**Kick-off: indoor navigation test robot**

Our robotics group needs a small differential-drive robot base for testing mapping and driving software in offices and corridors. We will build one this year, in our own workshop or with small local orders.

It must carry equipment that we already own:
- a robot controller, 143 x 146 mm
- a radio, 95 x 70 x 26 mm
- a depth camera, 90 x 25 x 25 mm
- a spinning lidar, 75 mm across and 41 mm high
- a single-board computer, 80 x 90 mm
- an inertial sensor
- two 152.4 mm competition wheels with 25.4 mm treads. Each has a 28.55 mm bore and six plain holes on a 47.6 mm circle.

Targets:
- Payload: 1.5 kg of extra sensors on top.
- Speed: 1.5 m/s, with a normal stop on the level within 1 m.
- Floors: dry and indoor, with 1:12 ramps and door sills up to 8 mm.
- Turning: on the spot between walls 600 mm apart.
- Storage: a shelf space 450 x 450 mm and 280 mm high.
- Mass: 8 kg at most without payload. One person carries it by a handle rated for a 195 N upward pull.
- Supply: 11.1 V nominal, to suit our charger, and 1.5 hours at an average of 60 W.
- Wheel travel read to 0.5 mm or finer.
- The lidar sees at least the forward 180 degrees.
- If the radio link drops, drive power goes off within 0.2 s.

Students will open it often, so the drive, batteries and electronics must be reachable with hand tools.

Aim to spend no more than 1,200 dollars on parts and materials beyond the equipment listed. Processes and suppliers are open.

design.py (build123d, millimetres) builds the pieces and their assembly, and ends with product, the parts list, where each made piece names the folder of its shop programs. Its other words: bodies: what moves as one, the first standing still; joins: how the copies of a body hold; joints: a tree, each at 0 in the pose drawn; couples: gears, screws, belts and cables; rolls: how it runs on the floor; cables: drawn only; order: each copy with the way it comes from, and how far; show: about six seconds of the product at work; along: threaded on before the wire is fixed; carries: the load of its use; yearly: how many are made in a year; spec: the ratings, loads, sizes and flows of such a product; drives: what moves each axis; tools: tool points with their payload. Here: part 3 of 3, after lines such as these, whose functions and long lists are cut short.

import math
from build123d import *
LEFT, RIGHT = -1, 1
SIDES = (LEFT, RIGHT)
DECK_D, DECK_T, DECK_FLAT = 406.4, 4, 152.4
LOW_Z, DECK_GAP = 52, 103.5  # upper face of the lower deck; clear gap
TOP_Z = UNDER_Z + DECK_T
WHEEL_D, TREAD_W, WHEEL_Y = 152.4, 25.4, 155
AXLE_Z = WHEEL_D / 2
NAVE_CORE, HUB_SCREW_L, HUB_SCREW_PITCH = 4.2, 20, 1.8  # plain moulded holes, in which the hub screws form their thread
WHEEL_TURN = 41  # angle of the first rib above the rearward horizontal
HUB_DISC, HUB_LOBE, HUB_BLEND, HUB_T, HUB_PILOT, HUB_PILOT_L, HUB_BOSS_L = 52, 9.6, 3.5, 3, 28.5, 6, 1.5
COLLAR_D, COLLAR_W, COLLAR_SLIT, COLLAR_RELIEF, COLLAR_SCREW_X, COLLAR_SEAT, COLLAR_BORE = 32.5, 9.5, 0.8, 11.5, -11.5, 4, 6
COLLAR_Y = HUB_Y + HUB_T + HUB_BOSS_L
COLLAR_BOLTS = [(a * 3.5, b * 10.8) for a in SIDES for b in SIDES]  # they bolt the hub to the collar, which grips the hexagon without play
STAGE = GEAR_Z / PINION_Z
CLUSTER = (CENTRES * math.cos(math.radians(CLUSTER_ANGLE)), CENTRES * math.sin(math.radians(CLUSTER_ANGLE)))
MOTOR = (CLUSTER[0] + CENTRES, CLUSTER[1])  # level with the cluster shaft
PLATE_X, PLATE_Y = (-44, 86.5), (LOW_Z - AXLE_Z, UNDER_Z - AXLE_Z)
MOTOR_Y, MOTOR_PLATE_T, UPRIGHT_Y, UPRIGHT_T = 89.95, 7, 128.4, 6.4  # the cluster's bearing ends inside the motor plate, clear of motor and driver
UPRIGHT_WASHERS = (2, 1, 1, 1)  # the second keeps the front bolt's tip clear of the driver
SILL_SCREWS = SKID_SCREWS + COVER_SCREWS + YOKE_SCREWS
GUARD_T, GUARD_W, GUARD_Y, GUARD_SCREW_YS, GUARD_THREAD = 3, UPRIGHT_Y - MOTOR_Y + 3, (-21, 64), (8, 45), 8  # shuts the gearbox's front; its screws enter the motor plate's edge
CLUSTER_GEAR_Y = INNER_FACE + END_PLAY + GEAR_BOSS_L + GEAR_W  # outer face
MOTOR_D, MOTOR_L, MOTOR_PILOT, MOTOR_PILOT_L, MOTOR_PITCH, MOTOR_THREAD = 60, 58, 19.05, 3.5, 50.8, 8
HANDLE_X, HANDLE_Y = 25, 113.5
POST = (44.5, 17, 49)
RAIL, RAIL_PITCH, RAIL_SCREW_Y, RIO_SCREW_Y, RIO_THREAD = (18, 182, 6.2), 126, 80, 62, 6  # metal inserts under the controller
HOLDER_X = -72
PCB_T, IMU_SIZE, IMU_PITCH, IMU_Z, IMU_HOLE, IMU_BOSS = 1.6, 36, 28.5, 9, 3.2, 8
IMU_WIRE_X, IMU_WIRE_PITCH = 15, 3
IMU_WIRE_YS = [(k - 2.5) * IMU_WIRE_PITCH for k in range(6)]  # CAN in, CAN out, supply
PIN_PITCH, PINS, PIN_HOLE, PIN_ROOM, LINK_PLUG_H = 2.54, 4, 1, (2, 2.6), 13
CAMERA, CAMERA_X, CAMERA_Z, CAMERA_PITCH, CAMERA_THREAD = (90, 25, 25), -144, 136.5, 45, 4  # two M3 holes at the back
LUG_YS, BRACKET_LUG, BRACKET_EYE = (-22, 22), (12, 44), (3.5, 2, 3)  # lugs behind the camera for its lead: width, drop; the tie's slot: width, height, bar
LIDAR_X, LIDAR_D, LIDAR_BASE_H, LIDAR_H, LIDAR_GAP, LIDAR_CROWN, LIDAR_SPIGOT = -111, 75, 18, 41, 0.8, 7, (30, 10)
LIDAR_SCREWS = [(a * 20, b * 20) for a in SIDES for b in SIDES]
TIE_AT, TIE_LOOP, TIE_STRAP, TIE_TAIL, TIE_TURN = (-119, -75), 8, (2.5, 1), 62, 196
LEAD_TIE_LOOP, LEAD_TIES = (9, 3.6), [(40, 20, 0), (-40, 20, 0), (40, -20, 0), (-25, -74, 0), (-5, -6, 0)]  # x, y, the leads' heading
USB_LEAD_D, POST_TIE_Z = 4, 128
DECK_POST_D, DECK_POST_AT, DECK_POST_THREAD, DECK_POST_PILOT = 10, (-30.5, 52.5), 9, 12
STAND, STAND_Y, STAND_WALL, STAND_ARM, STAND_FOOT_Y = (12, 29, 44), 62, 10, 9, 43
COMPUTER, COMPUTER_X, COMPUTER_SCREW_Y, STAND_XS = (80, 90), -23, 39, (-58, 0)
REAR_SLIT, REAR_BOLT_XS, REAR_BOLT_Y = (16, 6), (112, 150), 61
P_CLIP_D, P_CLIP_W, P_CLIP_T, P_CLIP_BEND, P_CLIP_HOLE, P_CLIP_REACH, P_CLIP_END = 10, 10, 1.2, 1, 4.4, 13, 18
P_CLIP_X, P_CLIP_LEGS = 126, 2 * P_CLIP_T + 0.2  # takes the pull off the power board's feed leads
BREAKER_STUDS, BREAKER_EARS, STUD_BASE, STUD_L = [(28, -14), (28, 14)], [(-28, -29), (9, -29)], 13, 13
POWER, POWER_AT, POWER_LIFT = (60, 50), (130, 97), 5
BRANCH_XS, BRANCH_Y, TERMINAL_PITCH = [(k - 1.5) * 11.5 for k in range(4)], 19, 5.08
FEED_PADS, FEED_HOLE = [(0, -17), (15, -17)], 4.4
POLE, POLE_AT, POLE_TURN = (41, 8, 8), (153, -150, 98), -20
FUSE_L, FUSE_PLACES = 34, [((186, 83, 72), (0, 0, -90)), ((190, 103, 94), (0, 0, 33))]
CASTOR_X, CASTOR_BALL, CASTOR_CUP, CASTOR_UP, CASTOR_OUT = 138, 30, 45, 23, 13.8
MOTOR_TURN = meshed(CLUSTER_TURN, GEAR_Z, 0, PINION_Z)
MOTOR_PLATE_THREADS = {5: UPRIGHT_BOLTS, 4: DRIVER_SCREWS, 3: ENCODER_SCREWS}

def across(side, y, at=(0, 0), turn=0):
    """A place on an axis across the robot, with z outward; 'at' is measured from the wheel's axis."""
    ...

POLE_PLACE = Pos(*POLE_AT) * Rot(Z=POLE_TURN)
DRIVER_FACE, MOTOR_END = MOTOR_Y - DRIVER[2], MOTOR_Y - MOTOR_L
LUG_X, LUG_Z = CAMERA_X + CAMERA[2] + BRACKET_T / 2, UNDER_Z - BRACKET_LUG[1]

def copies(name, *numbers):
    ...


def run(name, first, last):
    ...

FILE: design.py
def made(name, material, finish):
    return {name: {"folder": name.lower().replace(" ", "_"), "material": material, "finish": finish}}


def unit(sold_as, *parts):
    """A bought unit; each part is (name, material, finish, grams), and may add a dictionary of further facts."""
    return {name: {"bought": sold_as, "material": material, "finish": finish, "grams": grams, **(more[0] if more else {})} for name, material, finish, grams, *more in parts}


def standard(sold_as, finish, *names):
    return {name: {"bought": sold_as, "finish": finish} for name in names}


def tapped(m, mouths, depth, male=False):
    """Threads that run from each mouth along z."""
    pitch = {3: 0.5, 4: 0.7, 5: 0.8, 6: 1}[m]
    return {"threads": [{"male": male, "d": m, "pitch": pitch, "from": [x, y, z], "to": [x, y, z + depth]} for x, y, z in mouths]}


ORANGE, BLACK, BRIGHT, DARK = "#f47a2a plastic", "#1a1a1c plastic", "zinc steel", "blackened steel"
PIECES = {
    **made("Lower deck", "ABS", BLACK), **made("Top deck", "ABS", BLACK),
    **made("Left housing", "PETG", BLACK), **made("Right housing", "PETG", BLACK), **made("Castor block", "PETG", BLACK),
    **made("Gear cover", "PETG", BLACK), **made("Gear guard", "PETG", BLACK), **made("Skid", "PETG", BLACK),
    "Motor plate": {"folder": "motor_plate", "material": "aluminium 6061-T6", "finish": "black anodised aluminium",
                    "threads": [t for m, places in MOTOR_PLATE_THREADS.items() for t in tapped(m, [(x, y, 0) for x, y in places], MOTOR_PLATE_T)["threads"]]
                               + [{"male": False, "d": 3, "pitch": 0.5, "from": [PLATE_X[0], y, MOTOR_PLATE_T / 2], "to": [PLATE_X[0] + GUARD_THREAD, y, MOTOR_PLATE_T / 2]} for y in GUARD_SCREW_YS]},
    **{k: v for name in ("Upright", "Computer bracket", "Rear frame", "Handle foot", "Handle bar", "Rail", "Sensor holder", "Camera bracket")
       for k, v in made(name, "PETG", ORANGE).items()},
    **made("Gear", "aluminium 7075-T6", "grey anodised aluminium"), **made("Motor pinion", "alloy steel 42CrMo4", "steel"),
    **made("Cluster shaft", "alloy steel 42CrMo4", "steel"), **made("Wheel shaft", "aluminium 7075-T6", "aluminium"),
    **made("Wheel spacer", "acetal (POM)", BLACK),
    "Hub": {"folder": "hub", "material": "aluminium 6061-T6", "finish": "aluminium",
            **tapped(3, [(x, y, HUB_T + HUB_BOSS_L) for x, y in COLLAR_BOLTS], -HUB_PILOT_L - HUB_T - HUB_BOSS_L)},
    "Deck post": {"folder": "deck_post", "material": "aluminium 6061-T6", "finish": "black paint",
                  "threads": tapped(4, [(0, 0, 0)], DECK_POST_THREAD)["threads"] + tapped(4, [(0, 0, DECK_GAP)], -DECK_POST_THREAD)["threads"]},
    "Collar": {"folder": "collar", "material": "aluminium 6061-T6", "finish": "aluminium",
               "threads": [{"male": False, "d": 3, "pitch": 0.5, "from": [COLLAR_SCREW_X, -COLLAR_SLIT / 2, COLLAR_W / 2], "to": [COLLAR_SCREW_X, -10, COLLAR_W / 2]}]},
    **made("Sensor board", "FR4", BLACK), **made("Link board", "FR4", BLACK), **made("Power board", "FR4", BLACK),
    **unit("competition wheel 152.4 x 25.4, polycarbonate with moulded block tread", ("Wheel", "PC", "#111113 plastic", 135), ("Tyre", "TPU", "#e9e6dd rubber", 105)),
    **unit("thread-forming socket head screw for plastics 5 x 20, core hole 4.2",
           ("Hub screw", "zinc steel", BRIGHT, 4, {"threads": [{"male": True, "d": 5, "pitch": -HUB_SCREW_PITCH, "from": [0, 0, 0], "to": [0, 0, -HUB_SCREW_L]}]})),
    **unit("flanged ball bearing FR8ZZ, 12.7 hexagon x 28.575 x 7.9", ("Hex bearing outer", "bearing steel", "steel", 14), ("Hex bearing inner", "bearing steel", "steel", 8)),
    **unit("flanged ball bearing FR6ZZ, 9.525 x 22.225 x 7.1", ("Round bearing outer", "bearing steel", "steel", 8), ("Round bearing inner", "bearing steel", "steel", 3)),
    **unit("brushless motor 60 x 58 with Hall sensors and thermistor, 12 V, 5700 rpm, 0.025 N m/A",
           ("Motor stator", "aluminium", "black paint", 270, tapped(5, [(0, s * MOTOR_PITCH / 2, 0) for s in SIDES], -MOTOR_THREAD)), ("Motor rotor", "steel", "steel", 155)),
    **unit("parallel key DIN6885 A 2 x 2 x 10, steel C45", ("Key", "steel C45", "bright steel", 0.3)),
    **unit("shaft circlip DIN 471 8 x 0.8, groove 7.6 x 0.9", ("Circlip", "spring steel", DARK, 0.24, {"flexible": True})),
    **standard("DIN6799 10", DARK, "E-clip"), **standard("MAGNET 6x3", "nickel", "Encoder magnet"),
    **unit("magnetic shaft encoder 5 V, 4096 counts", ("Encoder", "ABS", BLACK, 10)),
    **unit("brushless motor driver 12 V 60 A, CAN with switchable 120 ohm terminator", ("Motor driver", "aluminium", "black paint", 113)),
    **unit("ball castor 30, press-in 45, steel ball, 250 kg", ("Castor housing", "zinc steel", BRIGHT, 204.2), ("Castor ball", "bearing steel", "chrome", 110.3)),
    **unit("robot controller NI roboRIO, 7 to 16 V, 5 W",
           ("Controller", "PC-ABS", "#62666f plastic", 190, tapped(3, [(a * RAIL_PITCH / 2, b * RIO_SCREW_Y, 0) for a in SIDES for b in SIDES], RIO_THREAD)),
           ("Controller board", "FR4", BLACK, 140), ("Controller button", "ABS", "#22337a plastic", 0.1), ("Controller bush", "brass", "nickel", 0.3)),
    **unit("wireless access point OM5P-AC, 12 V 7 W", ("Radio", "ABS", "#f1f1ef plastic", 50), ("Radio board", "FR4", BLACK, 75), ("Radio sockets", "PA6", "#d9c23c plastic", 8)),
    **unit("self-adhesive hook-and-loop pad 55 x 40", ("Radio pad", "PA6", "#3c3c40 plastic", 4)),
    **unit("voltage regulator module, 12 V 2 A and 5 V 2 A", ("Regulator", "ABS", BLACK, 46), ("Regulator strip", "PA6", "#e8e4d8 plastic", 3)),
    **unit("step-down converter 12 V to 5 V 4 A, potted", ("Converter", "ABS", BLACK, 40)),
    **unit("single-board computer 90 x 80 with heat sink, 5 V 10 W", ("Computer", "FR4", BLACK, 138)),
    **unit("depth camera RealSense D435, USB 5 V 2 W",
           ("Camera", "aluminium", "aluminium", 66, tapped(3, [(s * CAMERA_PITCH / 2, 0, -CAMERA[2]) for s in SIDES], CAMERA_THREAD)), ("Camera face", "glass", "#0c0c10 plastic", 6)),
    **unit("spinning lidar RPLidar A2 with its motor, 5 V 2.5 W, 10 Hz",
           ("Lidar base", "ABS", "#202023 plastic", 110, tapped(3, [(x, y, 0) for x, y in LIDAR_SCREWS], 6)), ("Lidar head", "ABS", "#202023 plastic", 80)),
    **unit("lidar USB adapter 5 V, self-adhesive", ("Lidar adapter", "ABS", BLACK, 15)),
    **unit("lithium-ion battery pack 3S2P 11.1 V 5 Ah 30 A, with protection board, thermistor and insulating end plates", ("Battery pack", "PVC", "#151517 plastic", 300)),
    **unit("main breaker with trip button and reset lever, 12 V 40 A", ("Breaker", "bakelite", "#231f1e plastic", 105), ("Breaker button", "PA6", "#c8302c plastic", 1), ("Breaker lever", "PA6", BLACK, 0.4),
           ("Breaker stud", "brass", "tin", 4, tapped(6, [(0, 0, 1)], STUD_L - 1, True))),
    **unit("crimp lug M6, 4 to 10 mm2, with insulating sleeve", ("Ring terminal", "copper", "tin", 3), ("Terminal sleeve", "PVC", "#e3d229 plastic", 1), ("Barrel sleeve", "PVC", "#d0283a plastic", 0.3)),
    **unit("two-pole Powerpole plug pair 45 A", ("Plus pole", "PC", "#d8452a plastic", 6), ("Minus pole", "PC", "#4c7fd6 plastic", 6)),
    **unit("in-line blade fuse holder with fuse 25 A", ("Fuse holder", "PVC", BLACK, 12)),
    **unit("RJ45 plug of a red patch lead", ("Controller plug", "PC", "#d0283a plastic", 4)),
    **unit("RJ45 plug of a black patch lead", ("Computer plug", "PC", BLACK, 4)),
    **unit("barrel plug 5.5 x 2.1, 4 A", ("Barrel plug", "PVC", BLACK, 4)), **unit("USB-A plug", ("USB plug", "PVC", BLACK, 5)),
    **unit("angled USB-C plug", ("Camera plug", "PVC", "#45464a plastic", 4)),
    **unit("pin header 1 x 4, 2.54, with its crimp plug", ("Link header", "PA6", BLACK, 1)),
    **unit("cable tie 2.5 x 100, nylon, 80 N", ("Cable tie", "pa66", "#1f9c62 plastic", 0.3, {"flexible": True})),
    **unit("black cable tie 2.5 x 100, nylon, 80 N, tail cut off", *[(name, "pa66", BLACK, 0.2, {"flexible": True}) for name in ("Lead tie", "Camera tie", "Post tie")]),
    **unit("nylon P-clip 10 mm, 10 wide, M4, black", ("Cable clip", "pa6", BLACK, 0.85, {"flexible": True})),
    **unit("PVC-coated tie wire 1.5 mm", ("Lashing wire", "steel", BLACK, 2, {"flexible": True})),
    **unit("round spacer M3 x 5, bore 3.2, outside 6, nylon", ("Board spacer", "PA6", "white plastic", 0.1)),
    **unit("round spacer M3 x 8, bore 3.2, outside 6, nylon", ("Encoder spacer", "PA6", "black plastic", 0.2)),
    **standard("INSERT M3x6", "brass", "Computer insert", "Sensor insert"),
    **standard("INSERT M4x6", "brass", "Grease insert", "Base insert", "Top insert", "Castor insert", "Lashing insert", "Clip insert"),
    **standard("ISO2338 4x40", "steel", "Dowel"),
    **standard("ISO4762 M3x8", DARK, "Computer screw", "Lidar screw", "Sensor screw", "Camera screw", "Guard screw"), **standard("ISO4762 M3x16", DARK, "Encoder screw"),
    **standard("ISO4762 M3x12", BRIGHT, "Collar screw"), **standard("ISO4762 M3x16", BRIGHT, "Board screw", "Collar bolt"), **standard("ISO4762 M3x20", BRIGHT, "Regulator screw"),
    **standard("ISO4762 M4x10", DARK, "Base screw", "Post screw", "Clip screw"), **standard("ISO7380 M4x10", BRIGHT, "Block screw", "Grease screw"),
    **standard("ISO4762 M4x16", DARK, "Foot screw", "Rail screw", "Breaker screw", "Cover screw"), **standard("ISO4762 M4x16", BRIGHT, "Bright screw", "Lashing screw"),
    **standard("ISO4762 M4x20", DARK, "Castor screw", "Skid screw"),
    **standard("ISO4762 M4x25", DARK, "Driver screw"), **standard("ISO4762 M4x50", DARK, "Bar screw"), **standard("ISO4762 M4x70", DARK, "Rear bolt"),
    **standard("ISO4762 M5x14", DARK, "Motor screw"), **standard("ISO4017 M5x45", DARK, "Upright bolt"), **standard("ISO7089 M5", DARK, "Motor washer", "Upright washer"),
    **standard("ISO10642 M3x10", BRIGHT, "Controller screw"), **standard("ISO10642 M4x16", BRIGHT, "Holder screw"),
    **standard("ISO7089 M4", DARK, "Lashing washer"), **standard("ISO4032 M4", DARK, "Lashing nut"),
    **standard("TAPPING 2.9x9.5", DARK, "Link screw"), **standard("ISO7089 M4", BRIGHT, "Washer", "Clip washer"), **standard("ISO4032 M6", BRIGHT, "Stud nut"),
    **standard("ISO10511 M3", BRIGHT, "Module nut"), **standard("ISO10511 M4", BRIGHT, "Belly nut", "Bar nut", "Deck nut"),
}

X, Y, Z = Vector(1, 0, 0), Vector(0, 1, 0), Vector(0, 0, 1)


def put(names, way, travel=40):
    return {"put": [names] if isinstance(names, str) else names, "from": list(way), "travel": travel}


def group(name, *steps):
    return {"group": name, "steps": list(steps)}


def first(*names):
    return {"put": list(names)}


BODIES, JOINTS, COUPLES, DRIVES, JOINS, GEARBOXES, WHEELS = {"frame": []}, [], [], [], [], [], []
for side, word, n in ((LEFT, "left", 1), (RIGHT, "right", 2)):
    one, other = (lambda *names: [f"{name}-{n}" for name in names]), (lambda *names: [f"{name}-{n + 2}" for name in names])
    share = lambda name, count, skip=0: run(name, skip + count * (n - 1) + 1, skip + count * n)
    housing, out = f"{word.title()} housing-1", Y * side
    BODIES[f"{word} wheel"] = one("Wheel shaft", "Gear", "E-clip", "Encoder magnet", "Hex bearing inner", "Round bearing inner", "Wheel spacer", "Wheel", "Tyre", "Hub", "Collar", "Collar screw") + share("Hub screw", 3) + share("Collar bolt", 4)
    BODIES[f"{word} cluster"] = one("Cluster shaft") + other("Gear", "Hex bearing inner", "Round bearing inner")
    BODIES[f"{word} rotor"] = one("Motor rotor", "Key", "Motor pinion", "Circlip")
    JOINTS += [{"name": f"{word} {name}", "type": "hinge", "on": "frame", "moves": f"{word} {name}", "at": [at[0], side * y, AXLE_Z + at[1]], "axis": [0, -1, 0]}
               for name, at, y in (("wheel", (0, 0), WHEEL_Y), ("cluster", CLUSTER, CLUSTER_GEAR_Y), ("rotor", MOTOR, MOTOR_Y))]
    COUPLES += [{"follows": f"{word} cluster", "drive": f"{word} wheel", "ratio": -STAGE, "between": one("Cluster shaft", "Gear")},
                {"follows": f"{word} rotor", "drive": f"{word} cluster", "ratio": -STAGE, "between": one("Motor pinion") + other("Gear")}]
    # 0.025 N m/A x 12.76 x 0.9, less 1.8 A idle: 10 A rated, 20 A at the driver's limit. The controller holds the speed to 1.5 m/s,
    # within the castor's 2 m/s, and to 0.3 m/s over sills; it ramps starts and stops to 1.5 m/s2 both ways, which keeps the laden nose up on the level.
    # In a harder stop, or downhill, the robot dips onto its skids and falls back on its castor.
    # Can and motor plate shed a motor's 15 W at about 35 K; its driver cuts back at 60 C and stops at 65 C, by the motor's thermistor.
    DRIVES.append({"joint": f"{word} wheel", "by": one("Motor stator", "Motor rotor"), "rated": 2.3, "peak": 5.2, "speed": 1130, "brake": False})
    JOINS += [[*one("Hex bearing outer", "Upright"), "press"], [*other("Round bearing outer"), *one("Upright"), "press"],
              [*one("Round bearing outer", "Motor plate"), "press"], [*other("Hex bearing outer"), *one("Motor plate"), "press"],
              *[[name, *one("Motor plate"), "press"] for name in share("Dowel", 2)],
              [*one("Round bearing inner", "Wheel shaft"), "press"], [*other("Round bearing inner"), *one("Cluster shaft"), "press"],
              [*one("Encoder magnet", "Wheel shaft"), "glue"], [*one("Collar", "Wheel shaft"), "clamp"], [*one("E-clip", "Wheel shaft"), "clamp"]]
    # All inserts are knurled and melted in
    JOINS += [[name, housing, "press"] for name in one("Grease insert") + share("Top insert", 4) + share("Base insert", len(SILL_SCREWS))]
    GEARBOXES += [
        group(f"{word} cluster shaft", first(*one("Cluster shaft")), put(other("Gear"), -out)),
        group(f"{word} wheel shaft", first(*one("Wheel shaft")), put(one("Encoder magnet"), -out),
              put(one("E-clip"), Vector(-math.cos(math.radians(WHEEL_TURN)), 0, -math.sin(math.radians(WHEEL_TURN))), 25), put(one("Gear"), out, 90)),
        group(f"{word} upright", first(*one("Upright")), put(one("Hex bearing outer", "Hex bearing inner"), -out), put(other("Round bearing outer", "Round bearing inner"), -out)),
        group(f"{word} motor", first(*one("Motor stator", "Motor rotor")),
              put(one("Key"), Vector(math.cos(math.radians(MOTOR_TURN)), 0, math.sin(math.radians(MOTOR_TURN))), 10)),
        group(f"{word} housing", first(housing), put(share("Top insert", 4), Z), put(share("Base insert", len(SILL_SCREWS)), -Z), put(one("Grease insert"), X), put(one("Grease screw"), X)),
        # The teeth get a tacky PTFE gear grease before the upright goes on, and later through the grease screw's hole
        group(f"{word} gearbox", first(*one("Motor plate")), put(share("Dowel", 2), out),
              put(one("Round bearing outer", "Round bearing inner"), out), put(other("Hex bearing outer", "Hex bearing inner"), out),
              put(f"@{word} motor", -out), put(share("Motor washer", 2), out), put(share("Motor screw", 2), out), put(one("Motor pinion"), out), put(one("Circlip"), out),
              put(f"@{word} housing", out, 50), put(f"@{word} cluster shaft", out, 50), put(f"@{word} wheel shaft", out, 60), put(f"@{word} upright", out, 70),
              *[put(name, out) for name in share("Upright washer", sum(UPRIGHT_WASHERS))], put(share("Upright bolt", 4), out, 50),
              put(one("Gear guard"), -X), put(share("Guard screw", 2), -X),
              put(share("Encoder spacer", 2), -out), put(one("Encoder", "Motor driver"), -out), put(share("Encoder screw", 2) + share("Driver screw", 2), -out)),
        put(f"@{word} gearbox", Z, 130)]
    slit = across(side, COLLAR_Y, turn=WHEEL_TURN).y_axis.direction
    WHEELS += [group(f"{word} wheel", first(*one("Wheel", "Tyre")), put(one("Hub"), out), put(share("Hub screw", 3), out)),
               group(f"{word} collar", first(*one("Collar")), put(one("Collar screw"), slit, 20)),
               put(one("Wheel spacer"), out, 70), put(f"@{word} wheel", out, 70), put(f"@{word} collar", out), put(share("Collar bolt", 4), out)]

BODIES["lidar head"], BODIES["castor ball"] = ["Lidar head-1"], ["Castor ball-1"]

JOINTS += [{"name": "lidar", "type": "hinge", "on": "frame", "moves": "lidar head", "at": [LIDAR_X, 0, LOW_Z + LIDAR_BASE_H], "axis": [0, 0, 1]},
           {"name": "castor", "type": "hinge", "on": "frame", "moves": "castor ball", "at": [CASTOR_X, 0, CASTOR_BALL / 2], "axis": [0, -1, 0]}]  # the ball rolls every way
DRIVES.append({"joint": "lidar", "by": ["Lidar base-1", "Lidar head-1"], "rated": 0.005, "peak": 0.015, "speed": 3600, "brake": False})
JOINS += [["Radio pad-1", "Top deck-1", "glue"], ["Radio pad-1", "Radio-1", "glue"], ["Lidar adapter-1", "Lower deck-1", "glue"], ["Link header-1", "Link board-1", "solder"], ["Cable tie-1", "Lower deck-1", "tie"],
          ["Controller plug-1", "Controller-1", "snap"], ["Controller plug-2", "Radio sockets-1", "snap"], ["Computer plug-1", "Radio sockets-1", "snap"], ["Computer plug-2", "Computer-1", "snap"],
          ["Barrel plug-1", "Radio-1", "press"], ["Camera plug-1", "Camera-1", "press"], *[[name, "Computer-1", "press"] for name in ("Barrel plug-2", "USB plug-1", "USB plug-2")],
          *[[name, f"Computer bracket-{n}", "press"] for n in range(1, 5) for name in (f"Base insert-{2 * len(SILL_SCREWS) + n}", f"Computer insert-{n}")],
          *[[name, "Castor block-1", "press"] for name in ("Castor housing-1", *run("Castor insert", 1, 3))], *[[name, "Sensor holder-1", "press"] for name in run("Sensor insert", 1, 2)],
          *[[f"Lashing insert-{k}", f"Rear frame-{n}", "press"] for k, n in ((1, 1), (2, 2), (3, 1))],
          ["Clip insert-1", "Rear frame-2", "press"], ["Clip insert-2", "Computer bracket-3", "press"],
          *[[name, "Lower deck-1", "tie"] for name in run("Lead tie", 1, len(LEAD_TIES))], *[[name, "Camera bracket-1", "tie"] for name in run("Camera tie", 1, 2)], ["Post tie-1", "Deck post-1", "tie"]]

ORDER = [
    first("Lower deck-1"),
    *GEARBOXES,
    put(run("Gear cover", 1, 2) + run("Skid", 1, 2), -Z), put(run("Cover screw", 1, 4) + run("Skid screw", 1, 4), -Z),
    group("castor", first("Castor block-1"), put(run("Castor insert", 1, 3), Z), put(["Castor housing-1", "Castor ball-1"], -Z)),
    put("@castor", -Z), put(run("Castor screw", 1, 4), -Z), put(run("Block screw", 1, 3), Z),
    *[step for n in range(1, 5) for step in (
        group(f"bracket {n}", first(f"Computer bracket-{n}"), put(f"Base insert-{2 * len(SILL_SCREWS) + n}", -Z), put(f"Computer insert-{n}", Z), *[put("Clip insert-2", -X)] * (n == 3)),
        put(f"@bracket {n}", Z, 110))],
    put(run("Deck post", 1, 2), Z, 110), put(run("Base screw", 1, 6), -Z),
    {"put": run("Lead tie", 1, len(LEAD_TIES)), "in_place": "tied"}, put("Cable clip-2", -X), put("Clip washer-2", -X), put("Clip screw-2", -X),
    put("Computer-1", Z, 70), put(run("Computer screw", 1, 4), Z, 70), put(["Computer plug-2", "Barrel plug-2", *run("USB plug", 1, 2)], X, 15), {"put": ["Post tie-1"], "in_place": "tied"},
    put(["Lidar base-1", "Lidar head-1"], -X, 90), put(run("Lidar screw", 1, 4), -Z), put("Lidar adapter-1", Z, 110), {"put": ["Cable tie-1"], "in_place": "tied"},
    group("left pack frame", first("Rear frame-1"), put(copies("Lashing insert", 1, 3), X)), group("right pack frame", first("Rear frame-2"), put("Lashing insert-2", X), put("Clip insert-1", Z)),
    put(["@left pack frame"], Z, 110), put(["@right pack frame"], Z, 110), put(run("Rear bolt", 1, 4), Z, 80),
    put(["Breaker-1", "Breaker button-1", "Breaker lever-1", *run("Breaker stud", 1, 2)], Z, 110), put(run("Breaker screw", 1, 2), Z), put(run("Belly nut", 1, 6), -Z),
    put(["Ring terminal-1", "Terminal sleeve-1"], Z), put(["Ring terminal-2", "Barrel sleeve-1"], Z), put(run("Stud nut", 1, 2), Z),
    put(run("Board spacer", 1, 4), Z), put("Power board-1", Z, 110), put(run("Board screw", 1, 4), Z), put(run("Module nut", 1, 4), -Z),
    put("Cable clip-1", Z), put("Clip washer-1", Z), put("Clip screw-1", Z),
    group("controller", first("Controller-1", "Controller board-1", *run("Controller button", 1, 2), *run("Controller bush", 1, 3)), put(run("Rail", 1, 2), -Z), put(run("Controller screw", 1, 4), -Z)),
    group("link", first("Link board-1"), put("Link header-1", Z)),
    group("sensor", first("Sensor holder-1"), put(run("Sensor insert", 1, 2), Z), put("Sensor board-1", Z), put("@link", Z), put(run("Sensor screw", 1, 2) + run("Link screw", 1, 2), Z)),
    group("top", first("Top deck-1"), put(["Camera bracket-1", "Converter-1"], -Z), put(run("Washer", 1, 4), Z), put(run("Bright screw", 1, 4), Z), put(run("Deck nut", 7, 10), -Z),
          put(["Camera-1", "Camera face-1"], -X), put(run("Camera screw", 1, 2), X), put("Camera plug-1", Y), {"put": run("Camera tie", 1, 2), "in_place": "tied"},
          put("@controller", Z), put("@sensor", Z), put(["Regulator-1", *run("Regulator strip", 1, 2)], Z),
          put(run("Rail screw", 1, 4) + run("Holder screw", 1, 2) + run("Regulator screw", 1, 2), Z), put(run("Deck nut", 1, 6) + run("Module nut", 5, 6), -Z)),
    put("@top", Z, 80), put(run("Post screw", 1, 2), Z),
    group("handle", first("Handle bar-1"), put(run("Handle foot", 1, 2), -Z), put(run("Bar nut", 1, 4), -Z), put(run("Bar screw", 1, 4), Z, 60)),
    put("@handle", Z, 80), put(run("Foot screw", 1, 8), Z),
    put("Radio pad-1", Z), put(["Radio-1", "Radio board-1", "Radio sockets-1"], Z),
    put(["Controller plug-2", "Computer plug-1", "Barrel plug-1"], X, 12), put("Controller plug-1", Z),
    *WHEELS,
    # The battery goes in last, from the rear, and is charged in place; it comes out when the middle post is unscrewed. Its fuse holders and plug hang in their leads.
    put(run("Battery pack", 1, 2), X, 90), put(run("Lashing washer", 1, 3), X), put("Lashing wire-1", X),
    *[step for n in range(1, 4) for step in (group(f"post {n}", first(f"Lashing screw-{n}"), put(f"Lashing nut-{n}", -X, 20)), put(f"@post {n}", X))],
    put(run("Fuse holder", 1, 2), X), put(["Plus pole-1", "Minus pole-1"], -Y),
]


def lead(d, colours, points, beside=X + Y + Z, pitch=None):
    """Wires that run side by side through the points; at the first they lie next to each other along 'beside', and under a tie flat on the deck."""
    points, wires = [Vector(p) for p in points], [[] for _ in colours]
    runs = [(b - a).normalized() for a, b in zip(points, points[1:])]
    for point, before, after in zip(points, runs[:1] + runs, runs + runs[-1:]):
        way = (before + after).normalized()
        if point.Z == TIED_Z:
            beside = way.cross(Z) * math.copysign(1, way.cross(Z).dot(beside))
        beside = (beside - way * beside.dot(way)).normalized()
        for k, wire in enumerate(wires):
            wire.append(["frame", list(point + beside * (k - (len(colours) - 1) / 2) * (pitch or d + 0.2)), list(way)])
    return [{"d": d, "finish": f"{colour} rubber", "through": wire} for colour, wire in zip(colours, wires)]


def branch(n, *points):
    """From the power board's nth terminal block, outward."""
    x, y, z = POWER_AT[0] + BRANCH_XS[n], POWER_AT[1] + BRANCH_Y + 5, LOW_Z + POWER_LIFT + PCB_T + 3
    return [(x, y, z), (x, y + 8, z + 1), *points]


def tied(n, way):
    """Straight through the nth tie on the lower deck: 1 along its heading, -1 against it."""
    x, y, heading = LEAD_TIES[n]
    return [(x + k * way * math.cos(math.radians(heading)), y + k * way * math.sin(math.radians(heading)), TIED_Z) for k in (-8, 0, 8)]


def pad(*numbers):
    """The middle of some wire pads on the sensor board."""
    return HOLDER_X + IMU_WIRE_X, sum(IMU_WIRE_YS[n] for n in numbers) / len(numbers), TOP_Z + IMU_Z + PCB_T


RED, INK, YELLOW, GREEN, TEAL = "#d0283a", "#141414", "#e8d44a", "#1f8a5a", "#1d6a86"
PAIR = (RED, INK)
TIED_Z, LUG_LEAD_Z = LOW_Z + LEAD_TIE_LOOP[1] / 2, LUG_Z - USB_LEAD_D / 2 - 0.1
CLIP_LEAD_X = STAND_XS[0] - STAND[0] / 2 - P_CLIP_T - P_CLIP_D / 2
PLUS_IN, MINUS_IN, PLUS_OUT, MINUS_OUT = [(POLE_PLACE * Pos(a * (POLE[0] / 2 - 3), b * POLE[1] / 2)).position for a in SIDES for b in (1, -1)]
(FUSE1_IN, FUSE1_OUT), (FUSE2_IN, FUSE2_OUT) = [[(Location(*place) * Pos(X=s * (FUSE_L / 2 - 1))).position for s in SIDES] for place in FUSE_PLACES]
FEED_PLUS, FEED_MINUS = [(POWER_AT[0] + x, POWER_AT[1] + y, LOW_Z + POWER_LIFT + PCB_T) for x, y in FEED_PADS]

# Supply rails
#   11.1 V, 40 A (44 A for seconds): two packs in parallel, each behind an in-line 25 A fuse, 14 AWG > Powerpole pair, 45 A >
#     40 A breaker > power board; 12 AWG, and 8 AWG from the breaker on. The packs are charged through the Powerpole pair.
#     The breaker is the main switch: its red button cuts every load, and its lever closes it again.
#     On the move the robot is stopped by radio: the operator's stop key, or 100 ms without a packet, disables both drivers.
#     Branch 1 and 2, 20 A fuses, 14 AWG: right and left motor driver, each limited to 20 A > three phase leads to its motor.
#     Branch 3, 5 A fuse, 18 AWG: controller.  Branch 4, 10 A fuse, 18 AWG: regulator and step-down converter.
#   12 V, 2 A: regulator > radio (barrel lead) and sensor board (red and black pair, 40 mA).
#   5 V, 4 A: converter > computer > USB > depth camera, and lidar adapter > lidar with its motor.
# Signals
#   CAN: controller > sensor board > link board > right driver > left driver, which ends the bus in 120 ohms.
#   Each motor's Hall and thermistor lead and each wheel encoder go to that side's driver.
#   In use the drivers brake with a limited current; disabled, they short the windings, and the skids catch the nose.
#   Network: controller > radio (red), radio > computer (black).
CABLES = [
    *lead(5, [RED], [(158.5, -22, 216.7), (155, -20, 222), (143, -14, 232), (122, 6, 234), (104, 41, 232), (84, 71, 222), (64, 88, 208), (44, 97, 193), (14, 100, 183), (-14, 103, 179), (-26.5, 103.5, 179)]),  # network: controller to radio
    *lead(5, [INK], [(-26.5, 89, 179), (-12, 89, 179), (20, 87, 179), (48, 85, 176), (68, 81, 164), (81, 70, 151), (90, 46, 142), (90, 16, 128), (76, 2, 111), (52, 0, 105), (37, 0, 105)]),  # network: radio to computer
    *lead(3.5, [INK], [(-15.5, 75.5, 179), (-4, 76, 180), (22, 78, 186), (58, 81, 189), (84, 97, 190), (104, 114, 190), (115, 118, 178.5)]),  # 12 V: radio from the regulator
    *lead(2, PAIR, branch(2, (137, 141, 76), (130, 136, 112), (106, 100, 140), (86, 87, 151), (80, 85, 166), (85, 78, 187), (98, 65, 197), (118, 54, 203), (142, 44, 206), (153, 41, 202), (155, 40.5, 195.7)), X, TERMINAL_PITCH / 2),  # branch 3: controller
    *lead(2, PAIR, branch(3, (150, 140, 74), (146, 134, 112), (112, 90, 141), (92, 78, 149), (87, 79, 164), (91, 84, 185), (112, 91, 197), (132, 100, 198), (138, 101, 188), (138, 101, 177.5)), X, TERMINAL_PITCH / 2),  # branch 4: regulator
    *lead(2, PAIR, branch(3, (157, 137, 72), (160, 122, 112), (140, 66, 140), (130, 0, 144), (134, -60, 146), (132, -85, 146)), X, TERMINAL_PITCH / 2),  # branch 4: converter
    *lead(2.5, [INK], [(108, -94, 146), (99, -80, 146), (84, -40, 146), (74, -10, 141), (73, 10, 129), (71, 18, 113), (60, 20, 105), (48, 20, 105)]),  # 5 V: converter to computer
    *lead(1.5, [YELLOW], [pad(0), (-53, -8, 172), (-42, -10, 173), (-18, -15, 163), (2, -16, 168), (12, -10, 186), (23, 4, 203), (44, 40, 199), (80, 62, 196), (125, 70, 198), (146, 65, 197), (151, 64, 189.7)]),  # CAN high: sensor board to controller
    *lead(1.5, [TEAL], [pad(1), (-53, -4, 175), (-42, -5, 177), (-22, -7, 179), (2, 2, 184), (22, 16, 194), (46, 42, 195), (82, 60, 194), (125, 67, 196), (146, 62, 196), (151, 61, 189.7)]),  # CAN low: sensor board to controller
    *lead(1.5, (YELLOW, TEAL), [pad(2, 3), (-55, 0, 175), (-48, 6, 182), (-48, 18, 188), (-58, 30, 192), (-67, 35, 190), (-69.5, 36, 184.1)], Y, PIN_PITCH),  # CAN: sensor board to link board
    *lead(1.5, (YELLOW, GREEN), [(-74.5, 36, 184.1), (-74, 38, 189), (-68, 48, 191), (-54, 58, 187), (-36, 62, 183), (-12, 66, 184), (14, 75, 176), (44, 77, 174), (57, 77, 164), (56, 76, 151), (42, 72, 144), (26, 71, 143)], X),  # CAN: link board to right driver
    *lead(1.5, (YELLOW, GREEN), [(8, DRIVER_FACE, 142), (8, 40, 147), (8, -40, 147), (8, -DRIVER_FACE, 142)], X),  # CAN: right driver to left driver
    *lead(1.5, [RED], [pad(4), (-53, 5, 173), (-42, 6, 173), (-20, 9, 169), (2, 22, 165), (4, 45, 172), (14, 70, 181), (45, 77, 182), (85, 77, 184), (105, 83, 185), (111, 84, 178.5)]),  # sensor board plus
    *lead(1.2, [INK], [pad(5), (-53, 8, 175), (-40, 16, 177), (-15, 30, 183), (16, 44, 189), (39, 52, 201), (75, 72, 196), (106, 84, 190), (115, 84, 178.5)]),  # sensor board minus
    *lead(USB_LEAD_D, [INK], [(-126, 48.5, 114.5), (-125.5, 47.5, 110), (-121, 40, 104.5), (LUG_X, 30, LUG_LEAD_Z - 1), *[(LUG_X, y, LUG_LEAD_Z) for y in LUG_YS[::-1]], (LUG_X, -34, LUG_LEAD_Z), (-113, -58, 109), (-105, -78, 119), (-96, -80, 134), (-84, -64, 140),
                              (-70, -52, 128), (-56, -46, 112), (-40, -45, 109), *[(DECK_POST_AT[0], (DECK_POST_D + USB_LEAD_D) / 2 + 0.1 - DECK_POST_AT[1], POST_TIE_Z + z) for z in (-6, 0, 5)],
                              (-19, -41, 145), (5, -28, 141), (30, -12, 138), (52, -7, 135), (64, -11, 123), (59, -19, 112), (47, -20, 109.5), (35, -20, 109.5)]),  # USB: camera to computer
    *lead(2, (INK, INK), [(-97, -34.8, 57), (-97, -42, 56), (-107, -56, 55), (*TIE_AT, 54), (-116, -102, 55), (-100, -124, 55), (-83, -129, 57), (-75, -120, 59), (-74, -112, 59)], X, 2),  # lidar to its adapter
    *lead(3, [INK], [(-74, -68, 59), (-77, -61, 59), (-88, -52, 60), (-106, -56, 60), (*TIE_AT, 57.8), (-119, -104, 59), (-100, -131, 61), (-72, -128, 74), (-68, -100, 78), (-74, -68, 74), (-74, -38, 64), (-58, -16, 56), (-36, -7, 54.5), *tied(4, 1), (24, -6, 57), (46, -10, 68), (58, -17, 84), (56, -20, 97), (46, -20, 101), (35, -20, 101)]),  # USB: lidar adapter to computer
    *lead(3.5, PAIR, branch(0, (112, 144, 72), (110, 146, 92), (105, 126, 101), (101, 100, 90), (94, 78, 69), (80, 52, 59), (66, 27, 55.5), *tied(0, -1), *tied(1, -1), (-62, 22.5, 55.5), (-71, 35, 57.5), (CLIP_LEAD_X, 49, 58.5), (CLIP_LEAD_X, 65, 58.5), (-73, 81, 66), (-74, 87, 92), (-66, 83, 118), (-53, 80, 128), (-44, 79, 129)), X, TERMINAL_PITCH),  # branch 1: right driver
    *lead(3.5, PAIR, branch(1, (126, 146, 72), (126, 150, 94), (118, 128, 106), (106, 92, 92), (97, 70, 72), (88, 38, 66), (78, 4, 60), (64, -15, 55.5), *tied(2, -1), (21, -26, 54.5), (18, -45, 55), (17, -62, 55), (3, -73, 54.5), *tied(3, -1), (-46, -74, 60), (-55, -76, 78), (-64, -78, 104), (-57, -79, 124), (-44, -79, 129)), X, TERMINAL_PITCH),  # branch 2: left driver
    *[wire for s in SIDES for wire in (
        *lead(3, (RED, "#e6e6e6", INK), [(26, s * 81, 138), (37, s * 81, 138), (49, s * 81, 132.6)], Y),  # motor phases
        *lead(2.5, [INK], [(65, s * MOTOR_END, 124), (62, s * 25, 125), (48, s * 20, 126), (30, s * 31, 124), (20, s * 52, 119), (18, s * DRIVER_FACE, 118)]),  # Hall sensors
        *lead(2, ["#8a8a8a"], [(0, s * 78, 88.2), (0, s * 78, 100), (0, s * 78, 111.7)]))],  # wheel encoder
    *lead(7, [RED], [(147.6, -141.9, 68.5), (143, -147, 73), (134, -158, 87), (129, -161, 108), (134, -150, 132), (154, -129, 144), (174, -102, 146), (187, -66, 143), (193, -24, 139), (180, 3, 137), (156, 18, 131), (134, 34, 122), (P_CLIP_X, REAR_BOLT_Y, 119.7), (124, 83, 111), (125, 92, 95), (128, 88, 72), FEED_PLUS]),  # breaker to power board
    *lead(4, [INK], [MINUS_OUT, (173, -162, 99), (180, -164, 105), (181, -165, 116), (170, -162, 126), (158, -152, 129), (156, -130, 130), (156, -90, 128), (138, -10, 118), (128, 30, 115), (P_CLIP_X, REAR_BOLT_Y, 115), (131, 76, 112), (141, 82, 95), FEED_MINUS]),  # minus: plug to power board
    *lead(4, [RED], [(173.7, -103.8, 68.5), (177.5, -112, 69), (191, -129, 77), (196, -145, 89), (187, -152, 95), PLUS_OUT]),  # plus: breaker from the plug
    *lead(3, [RED], [(172, 55.2, 97), (172, 66, 97), (170, 82, 95), FUSE2_IN]),  # upper pack to its fuse
    *lead(3, [RED], [(172, 55.2, 67), (171, 68, 67), (159, 104, 66), (167, 114, 68), (177, 113, 71), FUSE1_IN]),  # lower pack to its fuse
    *lead(3, [RED], [FUSE2_OUT, (207, 110, 99), (210, 106, 108), (207, 96, 118), (184, 66, 121), (172, 10, 119), (168, -40, 120), (152, -70, 121), (122, -76, 119), (103, -90, 113), (100, -112, 107), (109, -128, 103), (123, -135, 100), PLUS_IN + Z]),  # upper fuse to plug
    *lead(3, [RED], [FUSE1_OUT, (187, 56, 72), (189, 36, 84), (187, 10, 108), (178, -20, 116), (168, -50, 116), (153, -72, 116), (122, -76, 113), (103, -90, 107), (100, -112, 102), (109, -128, 98), (123, -135, 96), PLUS_IN - Z]),  # lower fuse to plug
    *lead(3, [INK], [(172, -55.2, 97), (173, -68, 98), (180, -86, 118), (183, -110, 150), (165, -134, 172), (146, -152, 176), (141, -166, 169), (133, -166, 150), (115, -157, 120), (116, -147, 105), MINUS_IN + Z]),  # upper pack minus
    *lead(3, [INK], [(172, -55.2, 67), (173, -66, 68), (176, -73, 80), (168, -74, 98), (148, -74, 104), (120, -75, 104), (100, -88, 100), (95, -112, 96), (104, -134, 95), (120, -143, 96), MINUS_IN - Z]),  # lower pack minus
]

product = {
    "name": "Differential-drive robot base",
    "yearly": 1,
    "pieces": PIECES,
    "bodies": BODIES,
    "joins": JOINS,
    "joints": JOINTS,
    "couples": COUPLES,
    "drives": DRIVES,
    "rolls": {"along": [-1, 0, 0], "wheels": [["left wheel", "Tyre-1"], ["right wheel", "Tyre-2"], ["castor", "Castor ball-1"]]},
    "cables": CABLES,
    "order": ORDER,
    "tools": [{"on": "Top deck-1", "at": [-60, -90, TOP_Z], "payload_kg": 1.5}],
    "carries": [{"on": ["Top deck-1"], "newtons": 15}],
    "show": [{"move": {"lidar": 360}, "seconds": 0.7}, {"move": {"roll": 500, "lidar": 1440}, "seconds": 2.3},
             {"move": {"lidar": 1800}, "seconds": 0.7}, {"move": {"roll": 0, "lidar": 2880}, "seconds": 2.3}],
    "spec": {"grams": 7100, "volts": 11.1, "watts": 60, "run_hours": 1.5, "size": [None, DECK_D, None],
             "loads": [{"on": "Handle bar-1", "newtons": 195, "way": [0, 0, 1], "at": [HANDLE_X, 0, TOP_Z + POST[2]]}]},
}
